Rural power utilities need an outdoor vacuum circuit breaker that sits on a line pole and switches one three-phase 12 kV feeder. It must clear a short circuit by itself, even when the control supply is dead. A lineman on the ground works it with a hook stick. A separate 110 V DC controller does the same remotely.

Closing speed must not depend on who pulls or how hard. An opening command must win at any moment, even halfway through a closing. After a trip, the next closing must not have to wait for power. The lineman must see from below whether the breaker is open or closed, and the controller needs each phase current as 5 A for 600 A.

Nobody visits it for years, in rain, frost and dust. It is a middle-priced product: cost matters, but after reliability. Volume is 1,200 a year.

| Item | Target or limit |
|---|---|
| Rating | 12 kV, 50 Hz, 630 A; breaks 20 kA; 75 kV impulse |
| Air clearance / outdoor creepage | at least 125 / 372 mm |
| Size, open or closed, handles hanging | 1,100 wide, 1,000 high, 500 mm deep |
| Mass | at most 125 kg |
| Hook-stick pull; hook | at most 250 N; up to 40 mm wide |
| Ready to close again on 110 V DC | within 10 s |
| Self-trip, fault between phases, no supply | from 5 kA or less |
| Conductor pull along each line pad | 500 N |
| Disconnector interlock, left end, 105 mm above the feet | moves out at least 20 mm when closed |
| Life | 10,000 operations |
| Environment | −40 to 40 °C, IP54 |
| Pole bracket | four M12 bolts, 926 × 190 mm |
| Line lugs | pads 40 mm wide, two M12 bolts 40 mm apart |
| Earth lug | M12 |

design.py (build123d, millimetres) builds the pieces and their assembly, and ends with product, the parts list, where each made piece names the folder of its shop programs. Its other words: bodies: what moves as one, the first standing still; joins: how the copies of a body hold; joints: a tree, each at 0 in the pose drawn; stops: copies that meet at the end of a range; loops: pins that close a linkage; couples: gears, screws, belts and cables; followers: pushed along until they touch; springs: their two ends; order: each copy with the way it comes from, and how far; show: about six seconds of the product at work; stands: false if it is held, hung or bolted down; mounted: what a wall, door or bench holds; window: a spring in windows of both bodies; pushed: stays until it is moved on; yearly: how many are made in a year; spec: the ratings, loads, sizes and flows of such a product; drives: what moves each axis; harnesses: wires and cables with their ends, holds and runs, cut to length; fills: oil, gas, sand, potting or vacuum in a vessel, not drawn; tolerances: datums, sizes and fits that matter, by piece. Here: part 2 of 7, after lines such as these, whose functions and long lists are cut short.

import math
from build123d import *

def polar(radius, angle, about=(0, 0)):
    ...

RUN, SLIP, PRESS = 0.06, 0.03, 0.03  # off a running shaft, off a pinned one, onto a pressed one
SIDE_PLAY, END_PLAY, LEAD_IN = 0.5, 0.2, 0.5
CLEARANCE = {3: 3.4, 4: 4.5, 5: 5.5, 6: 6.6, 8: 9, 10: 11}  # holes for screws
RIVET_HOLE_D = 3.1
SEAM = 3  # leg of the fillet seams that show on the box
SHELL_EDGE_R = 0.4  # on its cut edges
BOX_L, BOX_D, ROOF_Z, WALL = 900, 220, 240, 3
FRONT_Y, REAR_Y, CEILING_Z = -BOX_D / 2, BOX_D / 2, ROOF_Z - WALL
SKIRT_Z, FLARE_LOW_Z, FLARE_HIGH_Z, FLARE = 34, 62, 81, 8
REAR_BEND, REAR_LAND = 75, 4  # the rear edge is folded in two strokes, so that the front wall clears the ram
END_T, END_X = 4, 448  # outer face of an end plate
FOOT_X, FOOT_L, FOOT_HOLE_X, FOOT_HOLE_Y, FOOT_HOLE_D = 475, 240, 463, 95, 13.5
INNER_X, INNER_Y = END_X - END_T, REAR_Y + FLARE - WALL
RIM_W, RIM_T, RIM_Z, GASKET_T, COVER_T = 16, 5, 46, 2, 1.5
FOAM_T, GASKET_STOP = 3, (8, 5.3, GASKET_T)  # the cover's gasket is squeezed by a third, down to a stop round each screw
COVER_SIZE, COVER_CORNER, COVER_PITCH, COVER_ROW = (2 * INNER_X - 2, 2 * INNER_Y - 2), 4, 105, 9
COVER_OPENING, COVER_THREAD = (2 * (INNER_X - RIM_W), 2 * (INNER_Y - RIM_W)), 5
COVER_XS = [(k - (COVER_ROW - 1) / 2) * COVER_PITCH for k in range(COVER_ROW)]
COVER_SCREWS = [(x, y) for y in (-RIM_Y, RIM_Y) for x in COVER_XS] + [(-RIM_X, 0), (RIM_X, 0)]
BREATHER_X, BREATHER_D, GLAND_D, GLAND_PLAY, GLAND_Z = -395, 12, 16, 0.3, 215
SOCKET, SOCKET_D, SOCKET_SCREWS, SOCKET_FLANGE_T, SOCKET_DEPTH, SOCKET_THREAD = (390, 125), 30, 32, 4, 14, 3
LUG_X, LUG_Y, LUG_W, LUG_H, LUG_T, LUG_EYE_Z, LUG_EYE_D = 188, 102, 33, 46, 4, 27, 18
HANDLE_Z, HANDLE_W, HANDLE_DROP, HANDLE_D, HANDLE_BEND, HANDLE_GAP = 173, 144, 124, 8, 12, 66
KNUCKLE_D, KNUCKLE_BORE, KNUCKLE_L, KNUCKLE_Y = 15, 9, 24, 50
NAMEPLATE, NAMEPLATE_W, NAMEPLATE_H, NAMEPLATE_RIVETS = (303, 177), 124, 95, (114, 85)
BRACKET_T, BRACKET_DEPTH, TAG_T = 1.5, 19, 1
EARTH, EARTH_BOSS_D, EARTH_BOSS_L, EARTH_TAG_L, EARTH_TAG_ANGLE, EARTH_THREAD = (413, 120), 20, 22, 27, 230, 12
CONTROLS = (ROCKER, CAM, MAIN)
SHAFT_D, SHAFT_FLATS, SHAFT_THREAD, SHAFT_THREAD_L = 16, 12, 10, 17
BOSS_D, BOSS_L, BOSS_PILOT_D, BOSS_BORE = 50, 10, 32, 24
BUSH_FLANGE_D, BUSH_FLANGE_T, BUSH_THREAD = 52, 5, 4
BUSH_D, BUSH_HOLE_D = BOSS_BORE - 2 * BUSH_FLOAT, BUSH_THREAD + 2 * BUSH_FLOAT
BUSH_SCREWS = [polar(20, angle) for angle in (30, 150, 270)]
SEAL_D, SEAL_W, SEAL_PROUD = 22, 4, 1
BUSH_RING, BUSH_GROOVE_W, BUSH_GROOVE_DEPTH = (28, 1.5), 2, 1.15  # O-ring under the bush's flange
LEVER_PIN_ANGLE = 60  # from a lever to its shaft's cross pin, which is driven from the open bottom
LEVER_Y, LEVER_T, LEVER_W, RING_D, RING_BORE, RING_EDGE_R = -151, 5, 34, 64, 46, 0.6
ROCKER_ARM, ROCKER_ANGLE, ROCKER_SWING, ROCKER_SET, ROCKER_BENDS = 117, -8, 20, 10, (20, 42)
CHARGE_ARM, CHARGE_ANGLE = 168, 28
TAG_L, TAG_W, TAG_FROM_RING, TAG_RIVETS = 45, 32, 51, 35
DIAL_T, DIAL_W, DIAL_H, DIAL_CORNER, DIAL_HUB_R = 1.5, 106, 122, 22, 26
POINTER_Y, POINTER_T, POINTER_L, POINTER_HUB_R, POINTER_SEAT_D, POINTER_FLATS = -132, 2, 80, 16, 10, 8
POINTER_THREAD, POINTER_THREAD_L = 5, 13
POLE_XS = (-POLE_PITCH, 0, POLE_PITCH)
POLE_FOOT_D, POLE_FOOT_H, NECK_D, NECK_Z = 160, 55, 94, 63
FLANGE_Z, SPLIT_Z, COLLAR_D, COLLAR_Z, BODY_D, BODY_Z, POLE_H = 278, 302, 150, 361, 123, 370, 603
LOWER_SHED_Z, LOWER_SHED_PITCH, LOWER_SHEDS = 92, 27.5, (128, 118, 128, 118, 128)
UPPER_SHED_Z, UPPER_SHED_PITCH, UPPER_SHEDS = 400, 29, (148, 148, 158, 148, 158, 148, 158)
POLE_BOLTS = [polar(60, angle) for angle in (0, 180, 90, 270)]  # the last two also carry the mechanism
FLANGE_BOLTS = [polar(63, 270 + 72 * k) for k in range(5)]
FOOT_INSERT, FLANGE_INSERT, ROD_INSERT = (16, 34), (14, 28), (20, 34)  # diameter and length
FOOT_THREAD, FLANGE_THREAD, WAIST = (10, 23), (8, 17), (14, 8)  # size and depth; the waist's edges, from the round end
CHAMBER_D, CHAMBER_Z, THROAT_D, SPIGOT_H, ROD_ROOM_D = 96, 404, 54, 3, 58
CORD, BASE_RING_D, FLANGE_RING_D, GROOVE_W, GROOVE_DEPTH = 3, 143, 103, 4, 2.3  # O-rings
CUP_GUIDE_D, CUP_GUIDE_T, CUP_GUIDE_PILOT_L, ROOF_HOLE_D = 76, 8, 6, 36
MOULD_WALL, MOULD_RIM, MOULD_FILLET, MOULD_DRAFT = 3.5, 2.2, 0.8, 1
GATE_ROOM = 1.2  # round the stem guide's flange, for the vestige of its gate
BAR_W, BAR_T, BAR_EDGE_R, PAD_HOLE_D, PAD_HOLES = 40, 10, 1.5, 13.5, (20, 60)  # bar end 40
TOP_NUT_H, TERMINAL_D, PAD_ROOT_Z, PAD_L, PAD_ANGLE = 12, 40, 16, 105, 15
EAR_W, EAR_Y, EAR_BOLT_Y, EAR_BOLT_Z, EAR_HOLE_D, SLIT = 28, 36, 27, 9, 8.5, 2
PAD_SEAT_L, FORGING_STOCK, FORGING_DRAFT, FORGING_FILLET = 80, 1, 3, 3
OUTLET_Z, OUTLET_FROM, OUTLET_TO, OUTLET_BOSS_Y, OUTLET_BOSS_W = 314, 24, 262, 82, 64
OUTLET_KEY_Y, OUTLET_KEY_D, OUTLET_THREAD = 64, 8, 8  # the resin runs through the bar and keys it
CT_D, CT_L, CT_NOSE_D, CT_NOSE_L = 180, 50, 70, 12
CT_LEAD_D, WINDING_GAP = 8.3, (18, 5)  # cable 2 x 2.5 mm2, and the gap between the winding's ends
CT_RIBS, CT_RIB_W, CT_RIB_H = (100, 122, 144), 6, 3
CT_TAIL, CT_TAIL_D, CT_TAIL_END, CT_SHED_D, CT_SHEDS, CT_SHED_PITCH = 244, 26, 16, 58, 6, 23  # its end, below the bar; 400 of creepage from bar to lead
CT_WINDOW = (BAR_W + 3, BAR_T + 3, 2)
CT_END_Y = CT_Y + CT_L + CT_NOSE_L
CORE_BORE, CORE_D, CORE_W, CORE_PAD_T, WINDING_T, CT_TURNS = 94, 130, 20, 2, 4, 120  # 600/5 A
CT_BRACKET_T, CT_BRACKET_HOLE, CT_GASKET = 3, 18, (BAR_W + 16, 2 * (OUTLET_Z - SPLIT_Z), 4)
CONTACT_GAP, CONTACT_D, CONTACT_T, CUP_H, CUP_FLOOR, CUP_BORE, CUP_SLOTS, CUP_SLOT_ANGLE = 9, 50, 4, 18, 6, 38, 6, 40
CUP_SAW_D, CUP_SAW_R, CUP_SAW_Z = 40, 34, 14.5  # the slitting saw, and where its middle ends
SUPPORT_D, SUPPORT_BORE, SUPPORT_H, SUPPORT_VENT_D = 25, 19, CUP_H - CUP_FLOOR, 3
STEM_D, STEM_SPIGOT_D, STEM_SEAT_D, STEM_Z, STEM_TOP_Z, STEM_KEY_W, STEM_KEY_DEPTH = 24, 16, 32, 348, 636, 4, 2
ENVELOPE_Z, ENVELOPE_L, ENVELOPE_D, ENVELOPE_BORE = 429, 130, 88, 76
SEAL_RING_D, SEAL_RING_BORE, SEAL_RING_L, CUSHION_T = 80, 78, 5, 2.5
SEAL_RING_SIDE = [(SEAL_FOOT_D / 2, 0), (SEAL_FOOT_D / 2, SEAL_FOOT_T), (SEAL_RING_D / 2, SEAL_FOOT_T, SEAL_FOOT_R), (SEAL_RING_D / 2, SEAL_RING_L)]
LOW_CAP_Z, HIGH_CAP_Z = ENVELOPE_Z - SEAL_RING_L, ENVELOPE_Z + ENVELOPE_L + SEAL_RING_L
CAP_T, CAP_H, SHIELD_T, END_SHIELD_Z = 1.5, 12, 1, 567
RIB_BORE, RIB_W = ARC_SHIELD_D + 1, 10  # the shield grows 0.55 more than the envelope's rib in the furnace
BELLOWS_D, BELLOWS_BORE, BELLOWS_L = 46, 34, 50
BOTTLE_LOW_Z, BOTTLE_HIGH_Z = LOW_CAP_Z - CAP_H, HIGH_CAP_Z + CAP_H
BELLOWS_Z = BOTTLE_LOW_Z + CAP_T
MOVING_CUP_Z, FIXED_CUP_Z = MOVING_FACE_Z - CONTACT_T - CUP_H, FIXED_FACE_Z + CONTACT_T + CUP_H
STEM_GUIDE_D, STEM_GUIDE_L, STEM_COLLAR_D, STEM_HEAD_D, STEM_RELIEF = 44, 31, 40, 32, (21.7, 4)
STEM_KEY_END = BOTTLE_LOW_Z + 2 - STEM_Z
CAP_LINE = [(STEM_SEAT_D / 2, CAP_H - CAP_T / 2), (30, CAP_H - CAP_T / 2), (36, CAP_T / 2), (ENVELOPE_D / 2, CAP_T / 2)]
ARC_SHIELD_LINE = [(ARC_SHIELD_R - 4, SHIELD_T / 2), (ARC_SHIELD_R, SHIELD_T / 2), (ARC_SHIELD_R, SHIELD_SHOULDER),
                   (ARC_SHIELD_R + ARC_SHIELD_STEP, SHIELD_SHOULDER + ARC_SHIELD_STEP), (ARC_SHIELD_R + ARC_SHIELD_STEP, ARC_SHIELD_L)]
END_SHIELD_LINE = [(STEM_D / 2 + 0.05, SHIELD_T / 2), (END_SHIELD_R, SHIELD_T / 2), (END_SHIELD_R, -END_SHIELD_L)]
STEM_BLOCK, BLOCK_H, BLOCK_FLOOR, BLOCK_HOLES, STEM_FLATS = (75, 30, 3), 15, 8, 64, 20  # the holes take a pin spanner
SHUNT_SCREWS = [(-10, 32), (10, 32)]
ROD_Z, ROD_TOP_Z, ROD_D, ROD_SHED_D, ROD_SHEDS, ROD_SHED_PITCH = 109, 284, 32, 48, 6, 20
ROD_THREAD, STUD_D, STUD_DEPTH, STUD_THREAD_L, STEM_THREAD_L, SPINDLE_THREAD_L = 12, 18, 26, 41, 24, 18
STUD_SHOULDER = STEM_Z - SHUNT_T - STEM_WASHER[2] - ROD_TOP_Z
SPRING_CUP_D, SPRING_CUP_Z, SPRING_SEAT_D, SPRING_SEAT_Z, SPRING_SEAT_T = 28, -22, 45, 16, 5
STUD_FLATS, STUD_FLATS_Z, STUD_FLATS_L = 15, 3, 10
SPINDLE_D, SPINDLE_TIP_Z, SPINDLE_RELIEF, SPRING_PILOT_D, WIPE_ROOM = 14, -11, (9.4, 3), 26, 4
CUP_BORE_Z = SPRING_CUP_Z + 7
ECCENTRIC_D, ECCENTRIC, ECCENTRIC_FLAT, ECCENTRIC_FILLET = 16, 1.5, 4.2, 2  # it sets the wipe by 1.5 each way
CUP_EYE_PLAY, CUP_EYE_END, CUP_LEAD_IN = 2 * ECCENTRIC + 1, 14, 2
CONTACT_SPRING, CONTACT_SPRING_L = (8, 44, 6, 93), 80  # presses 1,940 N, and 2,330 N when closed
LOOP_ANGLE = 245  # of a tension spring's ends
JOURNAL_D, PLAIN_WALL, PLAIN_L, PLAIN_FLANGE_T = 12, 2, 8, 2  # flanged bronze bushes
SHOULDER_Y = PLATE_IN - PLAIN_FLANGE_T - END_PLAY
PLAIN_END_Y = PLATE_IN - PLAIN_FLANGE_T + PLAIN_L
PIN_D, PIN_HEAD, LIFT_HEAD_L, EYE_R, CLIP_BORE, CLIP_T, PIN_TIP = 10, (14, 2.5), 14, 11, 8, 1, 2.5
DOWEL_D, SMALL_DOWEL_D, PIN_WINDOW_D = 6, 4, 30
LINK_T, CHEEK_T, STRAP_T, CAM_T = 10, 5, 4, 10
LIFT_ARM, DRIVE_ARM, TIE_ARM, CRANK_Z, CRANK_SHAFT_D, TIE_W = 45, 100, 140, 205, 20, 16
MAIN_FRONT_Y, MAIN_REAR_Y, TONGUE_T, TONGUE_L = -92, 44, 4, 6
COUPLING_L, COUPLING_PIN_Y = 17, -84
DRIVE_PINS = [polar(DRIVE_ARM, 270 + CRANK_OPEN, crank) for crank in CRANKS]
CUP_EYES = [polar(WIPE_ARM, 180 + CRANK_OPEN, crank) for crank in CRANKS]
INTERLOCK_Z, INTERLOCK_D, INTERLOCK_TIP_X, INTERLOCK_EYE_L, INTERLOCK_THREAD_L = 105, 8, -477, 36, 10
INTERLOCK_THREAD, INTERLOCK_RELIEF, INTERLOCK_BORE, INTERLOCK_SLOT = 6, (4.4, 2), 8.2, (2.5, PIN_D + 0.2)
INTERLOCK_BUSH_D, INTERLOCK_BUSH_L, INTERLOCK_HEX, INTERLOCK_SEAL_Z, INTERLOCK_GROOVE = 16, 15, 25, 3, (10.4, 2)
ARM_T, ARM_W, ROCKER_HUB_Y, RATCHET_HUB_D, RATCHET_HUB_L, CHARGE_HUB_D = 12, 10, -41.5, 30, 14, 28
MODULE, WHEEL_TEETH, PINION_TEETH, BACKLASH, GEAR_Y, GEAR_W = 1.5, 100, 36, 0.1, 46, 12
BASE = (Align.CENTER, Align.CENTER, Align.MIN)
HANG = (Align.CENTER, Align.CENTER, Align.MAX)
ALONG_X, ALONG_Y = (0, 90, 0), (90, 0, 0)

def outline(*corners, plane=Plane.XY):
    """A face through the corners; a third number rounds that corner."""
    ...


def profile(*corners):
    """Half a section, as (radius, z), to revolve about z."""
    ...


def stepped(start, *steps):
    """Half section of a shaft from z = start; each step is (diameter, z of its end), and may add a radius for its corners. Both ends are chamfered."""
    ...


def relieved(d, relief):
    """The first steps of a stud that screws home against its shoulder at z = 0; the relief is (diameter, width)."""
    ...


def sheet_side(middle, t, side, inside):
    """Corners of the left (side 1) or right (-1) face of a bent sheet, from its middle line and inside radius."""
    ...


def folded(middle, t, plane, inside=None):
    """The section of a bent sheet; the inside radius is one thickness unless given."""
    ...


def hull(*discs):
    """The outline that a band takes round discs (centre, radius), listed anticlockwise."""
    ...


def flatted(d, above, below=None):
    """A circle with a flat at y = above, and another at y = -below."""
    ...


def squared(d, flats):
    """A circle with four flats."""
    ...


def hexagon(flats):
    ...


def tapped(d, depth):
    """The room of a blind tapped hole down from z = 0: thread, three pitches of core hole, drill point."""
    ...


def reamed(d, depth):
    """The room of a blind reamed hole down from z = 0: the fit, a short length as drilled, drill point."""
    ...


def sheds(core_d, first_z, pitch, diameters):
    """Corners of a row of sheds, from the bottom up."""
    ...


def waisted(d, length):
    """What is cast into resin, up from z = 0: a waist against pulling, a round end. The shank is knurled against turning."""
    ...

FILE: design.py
def gear_outline(teeth):
    """Involute spur teeth, 20 degrees, with a tooth on +x."""
    pitch_r, pressure = MODULE * teeth / 2, math.radians(20)
    base_r, root_r, tip_r = pitch_r * math.cos(pressure), pitch_r - 1.25 * MODULE, pitch_r + MODULE

    def half_angle(r):
        roll = math.acos(min(base_r / r, 1))
        return math.degrees((math.pi * MODULE / 2 - BACKLASH) / (2 * pitch_r) + math.tan(pressure) - pressure - math.tan(roll) + roll)

    radii, step = (root_r, pitch_r, tip_r), 360 / teeth
    edges = []
    for k in range(teeth):
        rising = [polar(r, k * step - half_angle(r)) for r in radii]
        falling = [polar(r, k * step + half_angle(r)) for r in radii[::-1]]
        edges += [Edge.make_three_point_arc(*rising), Edge.make_line(rising[-1], falling[0]), Edge.make_three_point_arc(*falling),
                  Edge.make_line(falling[-1], polar(root_r, (k + 1) * step - half_angle(root_r)))]
    return Face(Wire(edges))


def sleeve(d, bore, length):
    with BuildPart() as part:
        Cylinder(d / 2, length, align=BASE)
        Hole(bore / 2)
    return part.part


def coil(spring, length):
    """A coil spring as the room that it takes at its fitted length."""
    wire, outer = spring[:2]
    return sleeve(outer, outer - 2 * wire, length)


def tension_coil(spring, length):
    """The room of a tension spring's coils, and its two loops as far as the fitted length, which ends in the middle of their wire."""
    wire, outer = spring[:2]
    r = (outer - wire) / 2
    with BuildPart() as part:
        with Locations((0, 0, 2 * r - wire / 2)):
            add(coil(spring, length - 4 * r + wire))
        with BuildLine(Plane.XZ):
            Line((r, 2 * r), (r, r))
            CenterArc((0, r), r, 0, -LOOP_ANGLE)
        with BuildSketch(Plane((r, 0, 2 * r))):
            Circle(wire / 2 - 0.02)
        hook = sweep(mode=Mode.PRIVATE)
        add([hook, hook.mirror(Plane.XY.offset(length / 2))])
        Cylinder(outer, length, align=BASE, mode=Mode.INTERSECT)
    return part.part


# ---------------------------------------------------------------- box
def shell_line():
    """The middle of the sheet, as (y, z), from the rear skirt over the roof to the front one."""
    wall_y, skirt_y, roof_z = REAR_Y - WALL / 2, INNER_Y + WALL / 2, ROOF_Z - WALL / 2
    wall = [(skirt_y, SKIRT_Z), (skirt_y, FLARE_LOW_Z), (wall_y, FLARE_HIGH_Z)]
    inward, down = polar(REAR_LAND + 1.5 * WALL * sum(math.tan(math.radians(bend / 2)) for bend in (REAR_BEND, 90 - REAR_BEND)), REAR_BEND)
    return [*wall, (wall_y, roof_z - down), (wall_y - inward, roof_z), (-wall_y, roof_z), *[(-y, z) for y, z in wall[::-1]]]


def shell_blank():
    with BuildPart() as shell:
        extrude(folded(shell_line(), WALL, Plane.YZ), BOX_L / 2, both=True)
        with BuildSketch(Plane.XY.offset(ROOF_Z)):
            with Locations(*[(x, 0) for x in POLE_XS]):
                Circle(ROOF_HOLE_D / 2)
                with Locations(*POLE_BOLTS):
                    Circle(CLEARANCE[10] / 2)
        extrude(amount=-WALL, mode=Mode.SUBTRACT)
        with BuildSketch(Plane.XZ):
            with Locations(*CONTROLS):
                Circle(BOSS_PILOT_D / 2)
        extrude(amount=BOX_D, mode=Mode.SUBTRACT)
        with BuildSketch(Plane.XZ):  # gland holes M16 and the socket's cut-out in the rear wall
            with Locations(*[(x, GLAND_Z) for x in POLE_XS]):
                Circle((GLAND_D + GLAND_PLAY) / 2)
            with Locations(SOCKET):
                Circle(SOCKET_D / 2)
                with GridLocations(SOCKET_SCREWS, SOCKET_SCREWS, 2, 2):
                    Circle(SOCKET_THREAD / 2)
        extrude(amount=-BOX_D, mode=Mode.SUBTRACT)
    return shell.part


def make_shell():
    """The cut edges of both ends and both skirts are brushed round, for hands and paint."""
    with BuildPart() as shell:
        add(shell_blank())
        left, *_, right = shell.edges().group_by(Axis.X)
        fillet(left + right + shell.edges().filter_by(Axis.X).group_by(Axis.Z)[0], SHELL_EDGE_R)
    return shell.part


def end_plate(rear):
    """Closes the shell, and runs on down into a foot with two holes for M12 bolts. x = 0 is its outer face; rear is the sign of y there."""
    foot = [(FOOT_L / 2, 0), (FOOT_L / 2, SKIRT_Z - 12)]
    corners = [*foot, *sheet_side(shell_line(), WALL, 1, WALL), *[(-y, z) for y, z in foot[::-1]]]
    with BuildPart() as plate:
        extrude(folded([(-END_T / 2, ROOF_Z), (-END_T / 2, END_T / 2), (FOOT_X - END_X, END_T / 2)], END_T, Plane.XZ), FOOT_L / 2, both=True)
        extrude(outline(*[(rear * y, *rest) for y, *rest in corners], plane=Plane.YZ), FOOT_X - END_X, both=True, mode=Mode.INTERSECT)
        fillet(plate.edges().filter_by(Axis.Z).group_by(Axis.X)[-1], 3)
        with Locations((FOOT_HOLE_X - END_X, 0)), GridLocations(0, 2 * FOOT_HOLE_Y, 1, 2):
            Hole(FOOT_HOLE_D / 2)
    return plate.part


def make_right_end_plate():
    return end_plate(1)


def make_left_end_plate():
    with BuildPart() as plate:
        add(end_plate(-1))
        with Locations(Pos(0, 0, INTERLOCK_Z) * Rot(*ALONG_X)):
            Hole((INTERLOCK_BUSH_D + 1) / 2)
    return plate.part


def rim(length, holes):
    """A tapped bar inside the skirt, which takes the cover"""
    with BuildPart() as bar:
        Box(length, RIM_W, RIM_T, align=BASE)
        with Locations(*[(x, 0) for x in holes]):
            Hole(COVER_THREAD / 2)
    return bar.part


def make_long_rim():
    return rim(2 * INNER_X, COVER_XS)


def make_short_rim():
    return rim(COVER_OPENING[1], [0])


def make_cover_gasket():
    """Closed-cell EPDM foam, at its free thickness"""
    with BuildPart() as gasket:
        with BuildSketch():
            RectangleRounded(*COVER_SIZE, COVER_CORNER)
            RectangleRounded(*COVER_OPENING, COVER_CORNER, mode=Mode.SUBTRACT)
        extrude(amount=FOAM_T)
        with Locations(*COVER_SCREWS):
            Hole(GASKET_STOP[0] / 2)
    return gasket.part


def make_bottom_cover():
    with BuildPart() as cover:
        with BuildSketch():
            RectangleRounded(*COVER_SIZE, COVER_CORNER)
        extrude(amount=COVER_T)
        with Locations(*COVER_SCREWS):
            Hole((COVER_THREAD + 1) / 2)
        with Locations((BREATHER_X, 0)):
            Hole((BREATHER_D + GLAND_PLAY) / 2)  # gland hole M12
    return cover.part


def make_lifting_lug():
    with BuildPart() as lug:
        with BuildSketch():
            Rectangle(LUG_W, LUG_H - LUG_W / 2, align=(Align.CENTER, Align.MIN))
            with Locations((0, LUG_H - LUG_W / 2)):
                Circle(LUG_W / 2)
            Trapezoid(LUG_W + 2 * SEAM, 2 * SEAM, 60, align=(Align.CENTER, Align.MIN))  # the foot runs out into its seam
        extrude(amount=LUG_T)
        with Locations((0, LUG_EYE_Z)):
            Hole(LUG_EYE_D / 2)
    return lug.part


def make_handle_knuckle():
    return sleeve(KNUCKLE_D, KNUCKLE_BORE, KNUCKLE_L)


def make_carrying_handle():
    half = [(HANDLE_GAP / 2, 0), (HANDLE_W / 2, 0), (HANDLE_W / 2, -HANDLE_DROP)]
    with BuildPart() as handle:
        with BuildLine(Plane.YZ):
            FilletPolyline(*half, *[(-y, z) for y, z in half[::-1]], radius=HANDLE_BEND)
        with BuildSketch(Plane.XZ.offset(-HANDLE_GAP / 2)):
            Circle(HANDLE_D / 2)
        sweep()
    return handle.part


def make_nameplate_bracket():
    """A shallow tray with open corners, tacked to the front by its rims."""
    face_z = BRACKET_DEPTH - BRACKET_T / 2
    with BuildPart() as tray:
        for plane, width, length in ((Plane.XZ, NAMEPLATE_W, NAMEPLATE_H), (Plane.YZ, NAMEPLATE_H, NAMEPLATE_W)):
            leg = width / 2 + 1.5 * BRACKET_T
            extrude(folded([(-leg, 0), (-leg, face_z), (leg, face_z), (leg, 0)], BRACKET_T, plane), length / 2 - BRACKET_T, both=True)
        with GridLocations(*NAMEPLATE_RIVETS, 2, 2):
            Hole(RIVET_HOLE_D / 2)
    return tray.part


def make_nameplate():
    with BuildPart() as plate:
        with BuildSketch():
            RectangleRounded(NAMEPLATE_W, NAMEPLATE_H, 2)
        extrude(amount=TAG_T)
        with GridLocations(*NAMEPLATE_RIVETS, 2, 2):
            Hole(RIVET_HOLE_D / 2)
    return plate.part


def seam_foot(d):
    """A boss runs out into its seam on the wall"""
    return profile((0, 0), (d / 2 + SEAM, 0), (d / 2 + SEAM, LEAD_IN), (d / 2, LEAD_IN + SEAM), (0, LEAD_IN + SEAM))


def make_earth_boss():
    with BuildPart() as boss:
        revolve(stepped(0, (EARTH_BOSS_D, EARTH_BOSS_L)), Axis.Z)
        revolve(seam_foot(EARTH_BOSS_D), Axis.Z)
        Hole(EARTH_THREAD / 2)  # M12, for a cable lug with a hole of 13
    return boss.part


def make_earth_tag():
    with BuildPart() as tag:
        extrude(hull(((0, 0), 10), ((EARTH_TAG_L, 0), 5)), TAG_T)
        Hole(12.5 / 2)
    return tag.part


# ---------------------------------------------------------------- controls
def shaft_boss_blank():
    with BuildPart() as boss:
        revolve(stepped(-WALL, (BOSS_PILOT_D - 0.3, 0), (BOSS_D, BOSS_L)), Axis.Z)
        revolve(seam_foot(BOSS_D), Axis.Z)
        Hole(BOSS_BORE / 2)
    return boss.part


def make_shaft_boss():
    groove_d = sum(BUSH_RING)
    with BuildPart() as boss:
        add(shaft_boss_blank())
        with Locations((0, 0, BOSS_L - BUSH_GROOVE_DEPTH)):  # groove of an O-ring 28 x 1.5
            add(sleeve(groove_d + BUSH_GROOVE_W, groove_d - BUSH_GROOVE_W, BUSH_GROOVE_DEPTH), mode=Mode.SUBTRACT)
        with Locations(*BUSH_SCREWS):
            Hole(BUSH_THREAD / 2)
    return boss.part


def make_shaft_bush():
    """It floats on the boss's face, and is screwed down where the shaft from the chassis has put it."""
    with BuildPart() as bush:
        revolve(stepped(-BOSS_L - WALL, (BUSH_D, 0), (BUSH_FLANGE_D, BUSH_FLANGE_T)), Axis.Z)
        with Locations((0, 0, BUSH_FLANGE_T)):
            CounterBoreHole(SHAFT_D / 2, SEAL_D / 2, SEAL_W - SEAL_PROUD)  # seat of a lip seal 16 x 22 x 4
        with Locations(*BUSH_SCREWS):
            Hole(BUSH_HOLE_D / 2)
    return bush.part


def lever_shaft(pin_y, pin_d, start_y, *inner_steps):
    """A shaft through the front wall. z = 0 is the shoulder for its lever, which sits on a square under a nut."""
    seat = LEVER_T - END_PLAY
    with BuildPart() as shaft:
        revolve(stepped(LEVER_Y - start_y, *inner_steps, (SHAFT_D - RUN, seat), (SHAFT_THREAD, LEVER_T + SHAFT_THREAD_L)), Axis.Z)
        with PolarLocations((SHAFT_FLATS + SHAFT_D) / 2, 4):
            Box(SHAFT_D, SHAFT_D, seat, align=BASE, mode=Mode.SUBTRACT)
        with Locations(Pos(0, 0, LEVER_Y - pin_y) * Rot(0, 0, LEVER_PIN_ANGLE) * Rot(*ALONG_X)):
            Hole(pin_d / 2)
    return shaft.part


def make_rocker_shaft():
    return lever_shaft(ROCKER_HUB_Y - ARM_T / 2, SMALL_DOWEL_D, -SHOULDER_Y, (JOURNAL_D - RUN, LEVER_Y + PLAIN_END_Y + END_PLAY))


def make_charging_shaft():
    return lever_shaft(COUPLING_PIN_Y, DOWEL_D, MAIN_FRONT_Y + COUPLING_L)


def eased_rings(blank):
    """A lever as tumbled: the edges of its rings are round, for the hook stick."""
    with BuildPart() as lever:
        add(blank)
        fillet([edge for edge in lever.edges().filter_by(GeomType.CIRCLE) if abs(2 * edge.radius - RING_BORE) < 0.001], RING_EDGE_R)
    return lever.part


def rocker_blank():
    """Left ring down opens, right ring down closes. Both arms are set forward of the hub."""
    near, far = ROCKER_BENDS
    half = [(near, LEVER_T / 2), (far, ROCKER_SET + LEVER_T / 2), (ROCKER_ARM + RING_D, ROCKER_SET + LEVER_T / 2)]
    with BuildPart() as rocker:
        with BuildSketch() as blank:
            Rectangle(2 * ROCKER_ARM, LEVER_W)
            with GridLocations(2 * ROCKER_ARM, 0, 2, 1):
                Circle(RING_D / 2)
            fillet([corner for corner in blank.vertices() if abs(corner.Y) > 1], 3)
        extrude(amount=ROCKER_SET + LEVER_T)
        extrude(folded([(-x, z) for x, z in half[::-1]] + half, LEVER_T, Plane.XZ), RING_D, both=True, mode=Mode.INTERSECT)
        extrude(squared(SHAFT_D + 0.1, SHAFT_FLATS + 0.1), LEVER_T, mode=Mode.SUBTRACT)
        with GridLocations(2 * ROCKER_ARM, 0, 2, 1):
            Hole(RING_BORE / 2)
        with GridLocations(2 * (ROCKER_ARM - TAG_FROM_RING), 0, 2, 1), GridLocations(TAG_RIVETS, 0, 2, 1):
            Hole(RIVET_HOLE_D / 2)
    return rocker.part


def make_rocker():
    return eased_rings(rocker_blank())


def charging_lever_blank():
    with BuildPart() as lever:
        with BuildSketch() as blank:
            SlotCenterPoint((CHARGE_ARM / 2, 0), (0, 0), LEVER_W)
            with Locations((CHARGE_ARM, 0)):
                Circle(RING_D / 2)
            fillet([corner for corner in blank.vertices() if abs(corner.Y) > 1 and corner.X > 1], 3)
        extrude(amount=LEVER_T)
        extrude(squared(SHAFT_D + 0.1, SHAFT_FLATS + 0.1), LEVER_T, mode=Mode.SUBTRACT)
        with Locations((CHARGE_ARM, 0)):
            Hole(RING_BORE / 2)
        with Locations((CHARGE_ARM - TAG_FROM_RING, 0)), GridLocations(TAG_RIVETS, 0, 2, 1):
            Hole(RIVET_HOLE_D / 2)
    return lever.part


def make_charging_lever():
    return eased_rings(charging_lever_blank())


def make_lever_tag():
    with BuildPart() as tag:
        with BuildSketch():
            RectangleRounded(TAG_L, TAG_W, 1)
        extrude(amount=TAG_T)
        with GridLocations(TAG_RIVETS, 0, 2, 1):
            Hole(RIVET_HOLE_D / 2)
    return tag.part


def make_dial():
    x, y = DIAL_W / 2 - DIAL_CORNER, DIAL_H - DIAL_CORNER
    with BuildPart() as dial:
        extrude(hull(((0, 0), DIAL_HUB_R), ((x, y), DIAL_CORNER), ((-x, y), DIAL_CORNER)), DIAL_T)
        Hole((SEAL_D + 1) / 2)
        with Locations(*BUSH_SCREWS):
            Hole(BUSH_HOLE_D / 2)
    return dial.part


def make_pointer():
    with BuildPart() as pointer:
        extrude(hull(((0, 0), POINTER_HUB_R), ((POINTER_L, 0), 3)), POINTER_T)
        extrude(flatted(POINTER_SEAT_D + 0.1, POINTER_FLATS / 2 + 0.05, POINTER_FLATS / 2 + 0.05), POINTER_T, mode=Mode.SUBTRACT)
    return pointer.part


def make_pointer_shaft():
    """Pinned into the main shaft, so that the pointer can't lie. z = 0 is the pointer's shoulder."""
    coupling, seat = POINTER_Y - MAIN_FRONT_Y, POINTER_T - END_PLAY
    with BuildPart() as shaft:
        revolve(stepped(coupling - COUPLING_L, (PIN_D - SLIP, coupling), (SHAFT_D - RUN, 0), (POINTER_SEAT_D, seat)), Axis.Z)
        with GridLocations(0, POINTER_FLATS + SHAFT_D, 1, 2):
            Box(SHAFT_D, SHAFT_D, seat, align=BASE, mode=Mode.SUBTRACT)
        with Locations((0, 0, seat)):
            add(tapped(POINTER_THREAD, POINTER_THREAD_L), mode=Mode.SUBTRACT)
        with Locations(Pos(0, 0, POINTER_Y - COUPLING_PIN_Y) * Rot(*ALONG_X)):
            Hole(SMALL_DOWEL_D / 2)
    return shaft.part


def make_interlock_bush():
    with BuildPart() as bush:
        revolve(stepped(-INTERLOCK_BUSH_L, (INTERLOCK_BUSH_D, 1)), Axis.Z)
        extrude(hexagon(INTERLOCK_HEX), 2 * INTERLOCK_SEAL_Z)
        Hole(INTERLOCK_BORE / 2)
        with Locations((0, 0, INTERLOCK_SEAL_Z)):
            Cylinder(INTERLOCK_GROOVE[0] / 2, INTERLOCK_GROOVE[1], mode=Mode.SUBTRACT)  # groove of an O-ring 8 x 1.5
    return bush.part


def make_interlock_rod():
    """Comes out of the left end as the breaker closes, to bar a disconnector."""
    length = DRIVE_PINS[0][0] - INTERLOCK_EYE_L - INTERLOCK_TIP_X
    with BuildPart() as rod:
        revolve(stepped(-INTERLOCK_THREAD_L, *relieved(INTERLOCK_THREAD, INTERLOCK_RELIEF), (INTERLOCK_D, round(length))), Axis.Z)
    return rod.part


def make_interlock_eye():
    with BuildPart() as eye:
        extrude(outline((-INTERLOCK_EYE_L, -EYE_R, 1), (EYE_R, -EYE_R, 6), (EYE_R, EYE_R, 6), (-INTERLOCK_EYE_L, EYE_R, 1)), LINK_T / 2, both=True)
        with BuildSketch():
            SlotCenterToCenter(*INTERLOCK_SLOT, rotation=90)
        extrude(amount=LINK_T, both=True, mode=Mode.SUBTRACT)
        with Locations(Pos(-INTERLOCK_EYE_L, 0) * Rot(0, -90, 0)):
            add(tapped(INTERLOCK_THREAD, INTERLOCK_THREAD_L + 2), mode=Mode.SUBTRACT)
    return eye.part


# ---------------------------------------------------------------- vacuum interrupter
def make_envelope():
    """Alumina, with metallised ends and an inner rib whose flank carries the arc shield."""
    outer, inner, rib, middle = ENVELOPE_D / 2, ENVELOPE_BORE / 2, RIB_BORE / 2, ENVELOPE_L / 2
    crest, root = RIB_W / 2, RIB_W / 2 + inner - rib
    with BuildPart() as envelope:
        revolve(profile((inner, 0), (outer, 0), (outer, ENVELOPE_L), (inner, ENVELOPE_L),
                        (inner, middle + root, 2), (rib, middle + crest), (rib, middle - crest), (inner, middle - root, 2)), Axis.Z)
    return envelope.part


def make_seal_ring():
    """Soft copper, brazed by its foot to the cap and edge-on to the envelope: it yields as they shrink apart, and spares the ceramic."""
    with BuildPart() as ring:
        revolve(profile((SEAL_RING_BORE / 2, 0), *SEAL_RING_SIDE, (SEAL_RING_BORE / 2, SEAL_RING_L)), Axis.Z)
    return ring.part


def make_end_cap():
    with BuildPart() as cap:
        revolve(folded(CAP_LINE, CAP_T, Plane.XZ, 2 * CAP_T), Axis.Z)
    return cap.part


def both_ends(corners, low_r):
    """Half a section up the interrupter, from one end's corners (outward, with z from the cap's rim). It begins at low_r, and ends on the fixed stem's collar."""
    crown = corners[0][1]
    return [(low_r, LOW_CAP_Z - crown), *[(r, LOW_CAP_Z - z, *bend) for r, z, *bend in corners],
            *[(r, HIGH_CAP_Z + z, *bend) for r, z, *bend in corners[::-1]], (STEM_COLLAR_D / 2, HIGH_CAP_Z + crown)]


def cushion_corners(low_r):
    return both_ends([(CAP_LINE[1][0] + CUSHION_T, CAP_H + CUSHION_T, 5), (ENVELOPE_D / 2 + CUSHION_T, CAP_T + CUSHION_T, 5)], low_r)


def make_cushion():
    """Silicone, moulded onto the sealed interrupter. It rounds off the caps' rims, and gives as the epoxy shrinks."""
    rim, mouth = ENVELOPE_D / 2, STEM_GUIDE_D / 2 + GATE_ROOM
    bottle = [*sheet_side(CAP_LINE, CAP_T, 1, 2 * CAP_T)[1:], (rim, 0), *[(r, -z, *bend) for r, z, *bend in SEAL_RING_SIDE], (rim, -SEAL_RING_L)]
    with BuildPart() as cushion:
        revolve(profile(*cushion_corners(mouth), *both_ends(bottle, mouth)[::-1]), Axis.Z)
    return cushion.part


def make_arc_shield():
    with BuildPart() as shield:
        revolve(folded(ARC_SHIELD_LINE, SHIELD_T, Plane.XZ, 2 * SHIELD_T), Axis.Z)
    return shield.part


def make_end_shield():
    """A hood: one keeps the arc's vapour off the bellows, one off the upper seal."""
    with BuildPart() as shield:
        revolve(folded(END_SHIELD_LINE, SHIELD_T, Plane.XZ, 2 * SHIELD_T), Axis.Z)
    return shield.part

def make_bellows():
    return sleeve(BELLOWS_D, BELLOWS_BORE, BELLOWS_L)


def make_fixed_stem():
    """Runs out through the top of the pole as its stud, M24 x 1.5."""
    steps = [(STEM_D, END_SHIELD_Z + SHIELD_T), (STEM_SEAT_D - 0.1, BOTTLE_HIGH_Z), (STEM_COLLAR_D, POLE_H),
             (STEM_RELIEF[0], POLE_H + STEM_RELIEF[1]), (STEM_D, STEM_TOP_Z)]
    with BuildPart() as stem:
        revolve(stepped(-CUP_FLOOR, (STEM_SPIGOT_D - 0.1, 0), *[(d, z - FIXED_CUP_Z) for d, z in steps]), Axis.Z)
    return stem.part


def make_moving_stem():
    """Its silvered foot stands on the floor of the block's slot, which holds it by two flats. z = 0 is the block's underside."""
    shoulder, top = BELLOWS_Z + BELLOWS_L + SHIELD_T - STEM_Z, MOVING_CUP_Z - STEM_Z
    with BuildPart() as stem:
        revolve(stepped(BLOCK_FLOOR, (STEM_D, shoulder), (STEM_HEAD_D, top), (STEM_SPIGOT_D - 0.1, top + CUP_FLOOR)), Axis.Z)
        with Locations(Pos(0, 0, BLOCK_FLOOR) * Rot(180, 0, 0)):
            add(tapped(ROD_THREAD, STEM_THREAD_L), mode=Mode.SUBTRACT)
        with GridLocations(STEM_FLATS + STEM_D, 0, 2, 1):
            Box(STEM_D, STEM_D, BLOCK_H + 1, align=BASE, mode=Mode.SUBTRACT)
        with BuildSketch(Plane.XZ.offset(STEM_D / 2 - STEM_KEY_DEPTH)):  # the guide's key runs here, so the bellows isn't twisted
            SlotCenterToCenter(2 * STEM_KEY_END, STEM_KEY_W, rotation=90)
        extrude(amount=STEM_KEY_DEPTH, mode=Mode.SUBTRACT)
    return stem.part


def contact_cup_blank():
    with BuildPart() as cup:
        Cylinder(CONTACT_D / 2, CUP_H, align=BASE)
        fillet(cup.edges().sort_by(Axis.Z)[0], 3)
        with Locations((0, 0, CUP_H)):
            CounterBoreHole(STEM_SPIGOT_D / 2, CUP_BORE / 2, CUP_H - CUP_FLOOR)
    return cup.part


def make_contact_cup():
    """Slanted saw cuts lead the current round the wall: its axial field keeps the arc diffuse."""
    with BuildPart() as cup:
        add(contact_cup_blank())
        with PolarLocations(CUP_SAW_R, CUP_SLOTS), Locations(Pos(0, 0, CUP_SAW_Z) * Rot(CUP_SLOT_ANGLE, 0, 0)):
            Cylinder(CUP_SAW_D / 2, SLIT, mode=Mode.SUBTRACT)
    return cup.part


def make_contact_support():
    """Takes the closing blow off the slit cup; its inside is pumped out through a cross hole."""
    with BuildPart() as support:
        add(sleeve(SUPPORT_D, SUPPORT_BORE, SUPPORT_H))
        with Locations(Pos(0, 0, SUPPORT_H / 2) * Rot(*ALONG_X)):
            Hole(SUPPORT_VENT_D / 2)
    return support.part


def make_contact():
    with BuildPart() as contact:
        Cylinder(CONTACT_D / 2, CONTACT_T, align=BASE)
        fillet(contact.edges().sort_by(Axis.Z)[-1], 2)
    return contact.part


def drafted(height):
    return height * math.tan(math.radians(MOULD_DRAFT))


def root_relief(r, z, way):
    """Corners of a rounded groove in a flange's seat at z, inward to a pilot of radius r; way is the sign of its depth."""
    floor = z + way * MOULD_FILLET
    return [(r + 4 * MOULD_FILLET, z), (r + 2 * MOULD_FILLET, floor, MOULD_FILLET), (r, floor, MOULD_FILLET)]


def make_stem_guide():
    """A moulded bush under the lower cap; its key keeps the stem from twisting the bellows."""
    seat, bore, body, rim = BOTTLE_LOW_Z - CHAMBER_Z, (STEM_D + 0.3) / 2, (STEM_SEAT_D - 0.4) / 2, (STEM_GUIDE_D - 0.2) / 2
    under, top = seat - MOULD_WALL, body - drafted(STEM_GUIDE_L - seat)
    with BuildPart() as guide:
        revolve(profile((0, 0), (body - drafted(under), 0), (body, under, 1), (rim - drafted(MOULD_WALL), under), (rim, seat),
                        *root_relief(body, seat, -1), (top, STEM_GUIDE_L, 1), (0, STEM_GUIDE_L)), Axis.Z)
        Cone(bore, bore + drafted(STEM_GUIDE_L) / 2, STEM_GUIDE_L, align=BASE, mode=Mode.SUBTRACT)
        with BuildSketch():
            with Locations((0, -STEM_D / 2)):
                Rectangle(STEM_KEY_W - 0.6, 2 * STEM_KEY_DEPTH - 0.6)
        extrude(amount=seat, taper=MOULD_DRAFT)
        fillet([edge for edge in guide.edges(Select.NEW) if edge.center().Z > 1], MOULD_FILLET / 2)
    return guide.part


# ---------------------------------------------------------------- pole
def make_upper_housing():
    """Epoxy, cast round the cushioned interrupter, the outlet bar and five inserts. z = 0 is the roof.
    The bar lies flush in a flat side of the chamber, with only its underside and end bare, so the core draws straight down."""
    collar, body = COLLAR_D / 2, BODY_D / 2
    with BuildPart() as housing:
        revolve(profile((0, SPLIT_Z), (collar, SPLIT_Z, 1.5), (collar, COLLAR_Z, 5), (body, BODY_Z, 6),
                        *sheds(BODY_D, UPPER_SHED_Z, UPPER_SHED_PITCH, UPPER_SHEDS),
                        (body, POLE_H - 5, 15), (TERMINAL_D / 2 + 4, POLE_H), (0, POLE_H)), Axis.Z)
        side, top = OUTLET_BOSS_W / 2, COLLAR_Z - 12  # seat of the transformer
        extrude(profile((-side, SPLIT_Z), (side, SPLIT_Z), (side, top, 16), (-side, top, 16)), OUTLET_BOSS_Y, dir=(0, 1, 0))
        revolve(profile((0, SPLIT_Z), (CHAMBER_D / 2, SPLIT_Z), (CHAMBER_D / 2 - 2, CHAMBER_Z, 8),
                        (THROAT_D / 2 + 0.5, CHAMBER_Z, 2), *cushion_corners(THROAT_D / 2), (STEM_COLLAR_D / 2, POLE_H), (0, POLE_H)), Axis.Z, mode=Mode.SUBTRACT)
        under, over, ceiling = OUTLET_Z - BAR_T / 2, OUTLET_Z + BAR_T / 2, BOTTLE_LOW_Z - CUSHION_T
        with BuildPart():
            extrude(outline((OUTLET_FROM, under), (CHAMBER_D, under), (CHAMBER_D, ceiling), (OUTLET_FROM - drafted(ceiling - over), ceiling),
                            (OUTLET_FROM, over), plane=Plane.YZ), CHAMBER_D / 2, both=True)
            Cylinder(CHAMBER_D / 2 + 1, POLE_H, align=BASE, mode=Mode.INTERSECT)
        with Locations((0, 0, OUTLET_Z)):
            add(make_outlet_bar(), mode=Mode.SUBTRACT)
            with Locations(*SHUNT_SCREWS):  # pins on the core hold the bar, and leave room for the screws
                Cylinder(OUTLET_THREAD / 2, BAR_T + 6, mode=Mode.SUBTRACT)
        with Locations(*[(x, y, SPLIT_Z) for x, y in FLANGE_BOLTS]):
            add(waisted(*FLANGE_INSERT), mode=Mode.SUBTRACT)
    return housing.part


def make_lower_housing():
    foot, neck, collar, spigot, room = POLE_FOOT_D / 2, NECK_D / 2, COLLAR_D / 2, CHAMBER_D / 2 - 0.3, ROD_ROOM_D / 2
    with BuildPart() as housing:
        revolve(profile((CUP_GUIDE_D / 2, 0), (foot, 0), (foot - 1, POLE_FOOT_H, 6), (neck, NECK_Z, 9),
                        *sheds(NECK_D, LOWER_SHED_Z, LOWER_SHED_PITCH, LOWER_SHEDS),
                        (neck, FLANGE_Z, 5), (collar - 1, FLANGE_Z, 2), (collar, SPLIT_Z, 1.5), (spigot, SPLIT_Z),
                        (spigot, SPLIT_Z + SPIGOT_H), (spigot - 3, SPLIT_Z + SPIGOT_H), (spigot - 3.5, SPLIT_Z - 4), (spigot - 7, FLANGE_Z + 11, 4),
                        (room, FLANGE_Z - 4, 6), (room + 3, CUP_GUIDE_T), (CUP_GUIDE_D / 2, CUP_GUIDE_T)), Axis.Z)
        for ring_d, z in ((BASE_RING_D, 0), (FLANGE_RING_D, SPLIT_Z - GROOVE_DEPTH)):
            with Locations((0, 0, z)):
                add(sleeve(ring_d + CORD + GROOVE_W, ring_d + CORD - GROOVE_W, GROOVE_DEPTH), mode=Mode.SUBTRACT)
        with Locations(*POLE_BOLTS):
            add(waisted(*FOOT_INSERT), mode=Mode.SUBTRACT)
        with Locations(*[(x, y, FLANGE_Z) for x, y in FLANGE_BOLTS]):
            Cylinder(CLEARANCE[8] / 2, SPLIT_Z - FLANGE_Z, align=BASE, mode=Mode.SUBTRACT)
    return housing.part


def insert(size, thread, depth):
    """A blind nut that is cast in"""
    with BuildPart() as nut:
        add(waisted(*size))
        with Locations(Rot(180, 0, 0)):
            add(tapped(thread, depth), mode=Mode.SUBTRACT)
    return nut.part


def make_foot_insert():
    return insert(FOOT_INSERT, *FOOT_THREAD)


def make_flange_insert():
    return insert(FLANGE_INSERT, *FLANGE_THREAD)


def make_rod_insert():
    return insert(ROD_INSERT, ROD_THREAD, SPINDLE_THREAD_L + 4)


PAD = Plane(origin=(0, 0, PAD_ROOT_Z), x_dir=(1, 0, 0), z_dir=(0, *polar(1, 90 - PAD_ANGLE)))  # the pad's underside


def terminal_forging():
    """Parted in its middle plane, with stock under the collar and on both faces of the pad."""
    def on_pad(along, above):
        point = PAD.from_local_coords((0, along, above))
        return point.Y, point.Z

    stock, lean = FORGING_STOCK + BAR_W / 2 * math.tan(math.radians(FORGING_DRAFT)), math.radians(PAD_ANGLE)
    top = [(y, PAD_ROOT_Z + (BAR_T + stock) / math.cos(lean) - y * math.tan(lean)) for y in (EAR_Y, -EAR_Y)]
    root = [(0, PAD_ROOT_Z + above / math.cos(lean)) for above in (-stock, BAR_T + stock)]
    pad = outline(*root, on_pad(-PAD_L, BAR_T + stock), on_pad(-PAD_L, -stock), plane=Plane.YZ)
    with BuildPart() as forging:
        with BuildSketch(Plane.XY.offset(-stock)) as plan:
            Circle(TERMINAL_D / 2)
            Rectangle(EAR_W, EAR_Y + 1, align=(Align.CENTER, Align.MIN))
            fillet([corner for corner in plan.vertices() if 1 < abs(corner.Y) < EAR_Y], FORGING_FILLET)
        extrude(amount=TERMINAL_D)
        extrude(outline((-EAR_Y, -stock), (EAR_Y, -stock), *top, plane=Plane.YZ), BAR_W / 2 + 1, both=True, taper=FORGING_DRAFT, mode=Mode.INTERSECT)
        extrude(pad, BAR_W / 2 + 2 * FORGING_FILLET, both=True, taper=FORGING_DRAFT)
        fillet(forging.edges(Select.NEW).filter_by(GeomType.BSPLINE).group_by(Axis.Z, tol_digits=2)[0], FORGING_FILLET)
        Box(BAR_W, 3 * PAD_L, 3 * PAD_L, mode=Mode.INTERSECT)
    return forging.part


def make_top_terminal():
    """A slit collar, screwed onto the stud and clamped, with a pad (bar end 40) that rises toward the front."""
    with BuildPart() as terminal:
        add(terminal_forging())
        split(bisect_by=Plane.XY)
        split(bisect_by=PAD.offset(BAR_T), keep=Keep.BOTTOM)
        with Locations(PAD), Locations((0, PAD_SEAT_L - PAD_L)):
            Box(2 * BAR_W, PAD_L, 3, align=(Align.CENTER, Align.MAX, Align.MAX), mode=Mode.SUBTRACT)
        Hole(STEM_D / 2)
        with Locations(PAD), Locations(*[(0, from_end - PAD_L) for from_end in PAD_HOLES]):
            Hole(PAD_HOLE_D / 2)
        Box(SLIT, TERMINAL_D, TERMINAL_D, align=(Align.CENTER, Align.MIN, Align.MIN), mode=Mode.SUBTRACT)
        with Locations(Pos(0, EAR_BOLT_Y, EAR_BOLT_Z) * Rot(*ALONG_X)):
            Hole(EAR_HOLE_D / 2)
    return terminal.part


def make_outlet_bar():
    """Bar 40x10 with round edges: the shunt is screwed under its inner end, and its outer end is a bar end 40"""
    with BuildPart() as bar:
        with BuildSketch(Plane.XZ.offset(-OUTLET_TO)):
            RectangleRounded(BAR_W, BAR_T, BAR_EDGE_R)
        extrude(amount=OUTLET_TO - OUTLET_FROM)
        with Locations(*[(0, OUTLET_TO - from_end) for from_end in PAD_HOLES]):
            Hole(PAD_HOLE_D / 2)
        with Locations(*SHUNT_SCREWS, (0, CT_END_Y + CT_BRACKET_HOLE)):
            Hole(OUTLET_THREAD / 2)
        with Locations((0, OUTLET_KEY_Y)):
            Hole(OUTLET_KEY_D / 2)
    return bar.part


def make_stem_block():
    """Takes the current from the moving stem to the shunt; the rod's stud clamps all three through a conical washer.
    A pin spanner holds it from below, beside the shunt, while the stud is tightened, so no torque reaches the bellows"""
    with BuildPart() as block:
        with BuildSketch():
            RectangleRounded(*STEM_BLOCK)
        extrude(amount=BLOCK_H)
        with Locations((0, 0, BLOCK_FLOOR)):
            Box(STEM_FLATS + 0.1, STEM_BLOCK[1], BLOCK_H, align=BASE, mode=Mode.SUBTRACT)
        Hole((ROD_THREAD + 0.5) / 2)
        with GridLocations(BLOCK_HOLES, 0, 2, 1):
            Hole(DOWEL_D / 2)
    return block.part


def make_insulating_rod():
    length, r = ROD_TOP_Z - ROD_Z, ROD_D / 2
    first = (length - (ROD_SHEDS - 1) * ROD_SHED_PITCH) / 2
    with BuildPart() as rod:
        revolve(profile((0, 0), (r, 0, 2), *sheds(ROD_D, first, ROD_SHED_PITCH, [ROD_SHED_D] * ROD_SHEDS), (r, length, 2), (0, length)), Axis.Z)
        add(waisted(*ROD_INSERT), mode=Mode.SUBTRACT)
        with Locations(Pos(0, 0, length) * Rot(180, 0, 0)):
            add(waisted(STUD_D, STUD_DEPTH), mode=Mode.SUBTRACT)
    return rod.part


def make_rod_stud():
    """Cast into the rod, and screwed into the moving stem by two spanner flats"""
    with BuildPart() as stud:
        revolve(stepped(-1, (STUD_D, STUD_SHOULDER), (ROD_THREAD, STUD_SHOULDER + STUD_THREAD_L)), Axis.Z)
        with Locations(Rot(180, 0, 0)):
            add(waisted(STUD_D, STUD_DEPTH))
        with Locations((0, 0, STUD_FLATS_Z)), GridLocations(0, STUD_FLATS + STUD_D, 1, 2):
            Box(STUD_D, STUD_D, STUD_FLATS_L, align=BASE, mode=Mode.SUBTRACT)
    return stud.part


def make_spring_spindle():
    """Upper seat of the contact spring. The cup's pin lies at z = 0, at the foot of the slot that gives the wipe.
    Its thread sets the pole's length, by half turns, before the lower housing goes on"""
    seat = SPRING_SEAT_Z + CONTACT_SPRING_L
    with BuildPart() as spindle:
        revolve(stepped(SPINDLE_TIP_Z, (SPINDLE_D - RUN, seat - 8), (SPRING_PILOT_D, seat), (SPRING_SEAT_D, seat + SPRING_SEAT_T),
                        (SPINDLE_RELIEF[0], seat + SPRING_SEAT_T + SPINDLE_RELIEF[1]), (ROD_THREAD, ROD_Z + SPINDLE_THREAD_L)), Axis.Z)
        with BuildSketch(Plane.XZ):
            SlotCenterPoint((0, WIPE_ROOM / 2), (0, 0.05), DOWEL_D + 0.1)
        extrude(amount=SPINDLE_D, both=True, mode=Mode.SUBTRACT)
    return spindle.part


def make_spring_cup():
    """Lower seat of the contact spring. Its tongue leads itself in between the crank's cheeks, and has a slot for the eccentric"""
    eye_z = CUP_EYES[0][1] - ROOF_Z
    tip = round(eye_z) - CUP_EYE_END
    with BuildPart() as cup:
        revolve(stepped(tip, (SPRING_CUP_D, SPRING_SEAT_Z - SPRING_SEAT_T), (SPRING_SEAT_D, SPRING_SEAT_Z),
                        (SPRING_PILOT_D, SPRING_SEAT_Z + 12)), Axis.Z)
        with Locations((0, 0, CUP_BORE_Z + CONTACT_SPRING_L)):
            add(reamed(SPINDLE_D, CONTACT_SPRING_L), mode=Mode.SUBTRACT)
        with Locations((0, 0, SPRING_CUP_Z)), GridLocations(0, LINK_T + SPRING_CUP_D, 1, 2):
            Box(SPRING_CUP_D, SPRING_CUP_D, LIFT_ARM, align=HANG, mode=Mode.SUBTRACT)
        for side in (-1, 1):
            extrude(outline((side * (LINK_T / 2 - CUP_LEAD_IN), tip), (side * LINK_T / 2, tip), (side * LINK_T / 2, tip + CUP_LEAD_IN), plane=Plane.YZ),
                    SPRING_CUP_D, both=True, mode=Mode.SUBTRACT)
        with BuildSketch(Plane.XZ):
            Circle(DOWEL_D / 2)
            with Locations((0, eye_z)):
                SlotCenterToCenter(CUP_EYE_PLAY, ECCENTRIC_D)
        extrude(amount=SPRING_CUP_D, both=True, mode=Mode.SUBTRACT)
    return cup.part


def make_cup_guide():
    """A moulding that guides the spring cup, and centres the pole in the roof"""
    bore, pilot, rim, low = (SPRING_CUP_D + 0.3) / 2, (ROOF_HOLE_D - 0.3) / 2, (CUP_GUIDE_D - 1) / 2, -CUP_GUIDE_PILOT_L
    hub, wall, lean = bore + MOULD_RIM, rim - MOULD_RIM, drafted(CUP_GUIDE_T - MOULD_WALL)
    with BuildPart() as guide:
        revolve(profile((bore, 0), (bore + drafted(-low), low), (pilot - drafted(-low), low, 1), *root_relief(pilot, 0, 1)[::-1], (rim, 0),
                        (rim - drafted(CUP_GUIDE_T), CUP_GUIDE_T), (wall + lean, CUP_GUIDE_T), (wall, MOULD_WALL, 1), (hub, MOULD_WALL, 1),
                        (hub - lean, CUP_GUIDE_T), (bore + drafted(CUP_GUIDE_T), CUP_GUIDE_T)), Axis.Z)
    return guide.part


def make_contact_spring():
    return coil(CONTACT_SPRING, CONTACT_SPRING_L)


# ---------------------------------------------------------------- current transformer
def make_transformer_core():
    return sleeve(CORE_D, CORE_BORE, CORE_W)


def make_core_pad():
    """One on each face of the core keeps the strip's edges off the wire's enamel, and gives as the resin shrinks"""
    return sleeve(CORE_D, CORE_BORE, CORE_PAD_T)


def padded_core():
    """The room of the core between its two pads."""
    return Pos(0, 0, -CORE_PAD_T) * sleeve(CORE_D, CORE_BORE, CORE_W + 2 * CORE_PAD_T)


def make_transformer_winding():
    """On the rim, the lead's cores are brazed to the first and the last turn; between these the resin reaches the core"""
    inner, outer = CORE_BORE / 2 - WINDING_T, CORE_D / 2 + WINDING_T
    low, high = -CORE_PAD_T - WINDING_T, CORE_W + CORE_PAD_T + WINDING_T
    with BuildPart() as winding:
        revolve(profile(*[(r, z, WINDING_T) for r, z in ((inner, low), (outer, low), (outer, high), (inner, high))]), Axis.Z)
        add(padded_core(), mode=Mode.SUBTRACT)
        with BuildSketch(Plane.XZ.offset(-CORE_D / 2)):
            with Locations((0, CORE_W / 2)):
                SlotOverall(*WINDING_GAP, rotation=90)
        extrude(amount=2 * WINDING_T, both=True, mode=Mode.SUBTRACT)
    return winding.part


def make_transformer_body():
    """A ribbed epoxy drum on the outlet bar (CT window for a bar 40x10). Its earthed lead leaves by a tail with sheds on +y, which hangs down behind the pole."""
    def ribs(z, way):
        half = [(CT_RIB_W / 2, z), (CT_RIB_W / 4, z + way * CT_RIB_H, 1.5)]
        return [(d / 2 + side * r, *rest) for d in CT_RIBS for side in (-1, 1) for r, *rest in half[::-side]]

    tail_l = CT_TAIL - CT_D / 2 + 5
    with BuildPart(mode=Mode.PRIVATE) as tail:
        revolve(profile((0, 0), (CT_TAIL_D / 2, 0, 4), *sheds(CT_TAIL_D, CT_TAIL_END, CT_SHED_PITCH, [CT_SHED_D] * CT_SHEDS),
                        (CT_TAIL_D / 2, tail_l - 16, 10), (CT_TAIL_D / 2 + 6, tail_l), (0, tail_l)), Axis.Z)
    with BuildPart() as body:
        revolve(profile((0, 0), *ribs(0, -1), (CT_D / 2, 0, 12), (CT_D / 2, CT_L, 12), *ribs(CT_L, 1)[::-1], (CT_NOSE_D / 2 + 3, CT_L, 4),
                        (CT_NOSE_D / 2, CT_L + CT_NOSE_L, 4), (0, CT_L + CT_NOSE_L)), Axis.Z)
        with Locations(Pos(0, CT_TAIL, CT_L / 2) * Rot(*ALONG_Y)):
            add(tail.part)
            Cylinder(CT_LEAD_D / 2, CT_TAIL - CORE_D / 2 + 1, align=BASE, mode=Mode.SUBTRACT)  # the lead is cast in
        with Locations((0, 0, (CT_L - CORE_W) / 2)):
            add(make_transformer_winding(), mode=Mode.SUBTRACT)
            add(padded_core(), mode=Mode.SUBTRACT)
        with BuildSketch():
            RectangleRounded(*CT_WINDOW)
        extrude(amount=CT_L + CT_NOSE_L, mode=Mode.SUBTRACT)
    return body.part


def make_transformer_potting():
    """Soft resin fills the window from the gasket to the nose, so that neither air nor rain lies against the live bar"""
    with BuildPart() as potting:
        with BuildSketch():
            RectangleRounded(*CT_WINDOW)
            RectangleRounded(BAR_W, BAR_T, BAR_EDGE_R, mode=Mode.SUBTRACT)
        extrude(amount=CT_L + CT_NOSE_L)
    return potting.part


def make_transformer_gasket():
    with BuildPart() as gasket:
        with BuildSketch():
            RectangleRounded(*CT_GASKET)
            RectangleRounded(BAR_W, BAR_T, BAR_EDGE_R, mode=Mode.SUBTRACT)
        extrude(amount=GASKET_T)
    return gasket.part


def make_transformer_bracket():
    """Screwed onto the bar, it holds the transformer against its gasket"""
    middle = CT_BRACKET_T / 2
    with BuildPart() as bracket:
        extrude(folded([(middle, 20), (middle, middle), (CT_BRACKET_HOLE + 10, middle)], CT_BRACKET_T, Plane.YZ), 15, both=True)
        fillet(bracket.edges().filter_by(Axis.Y).group_by(Axis.Z)[-1] + bracket.edges().filter_by(Axis.Z).group_by(Axis.Y)[-1], 5)
        with Locations((0, CT_BRACKET_HOLE)):
            Hole(CLEARANCE[8] / 2)
    return bracket.part


# ---------------------------------------------------------------- chassis
def about(centre, offsets):
    return [(centre[0] + x, centre[1] + z) for x, z in offsets]
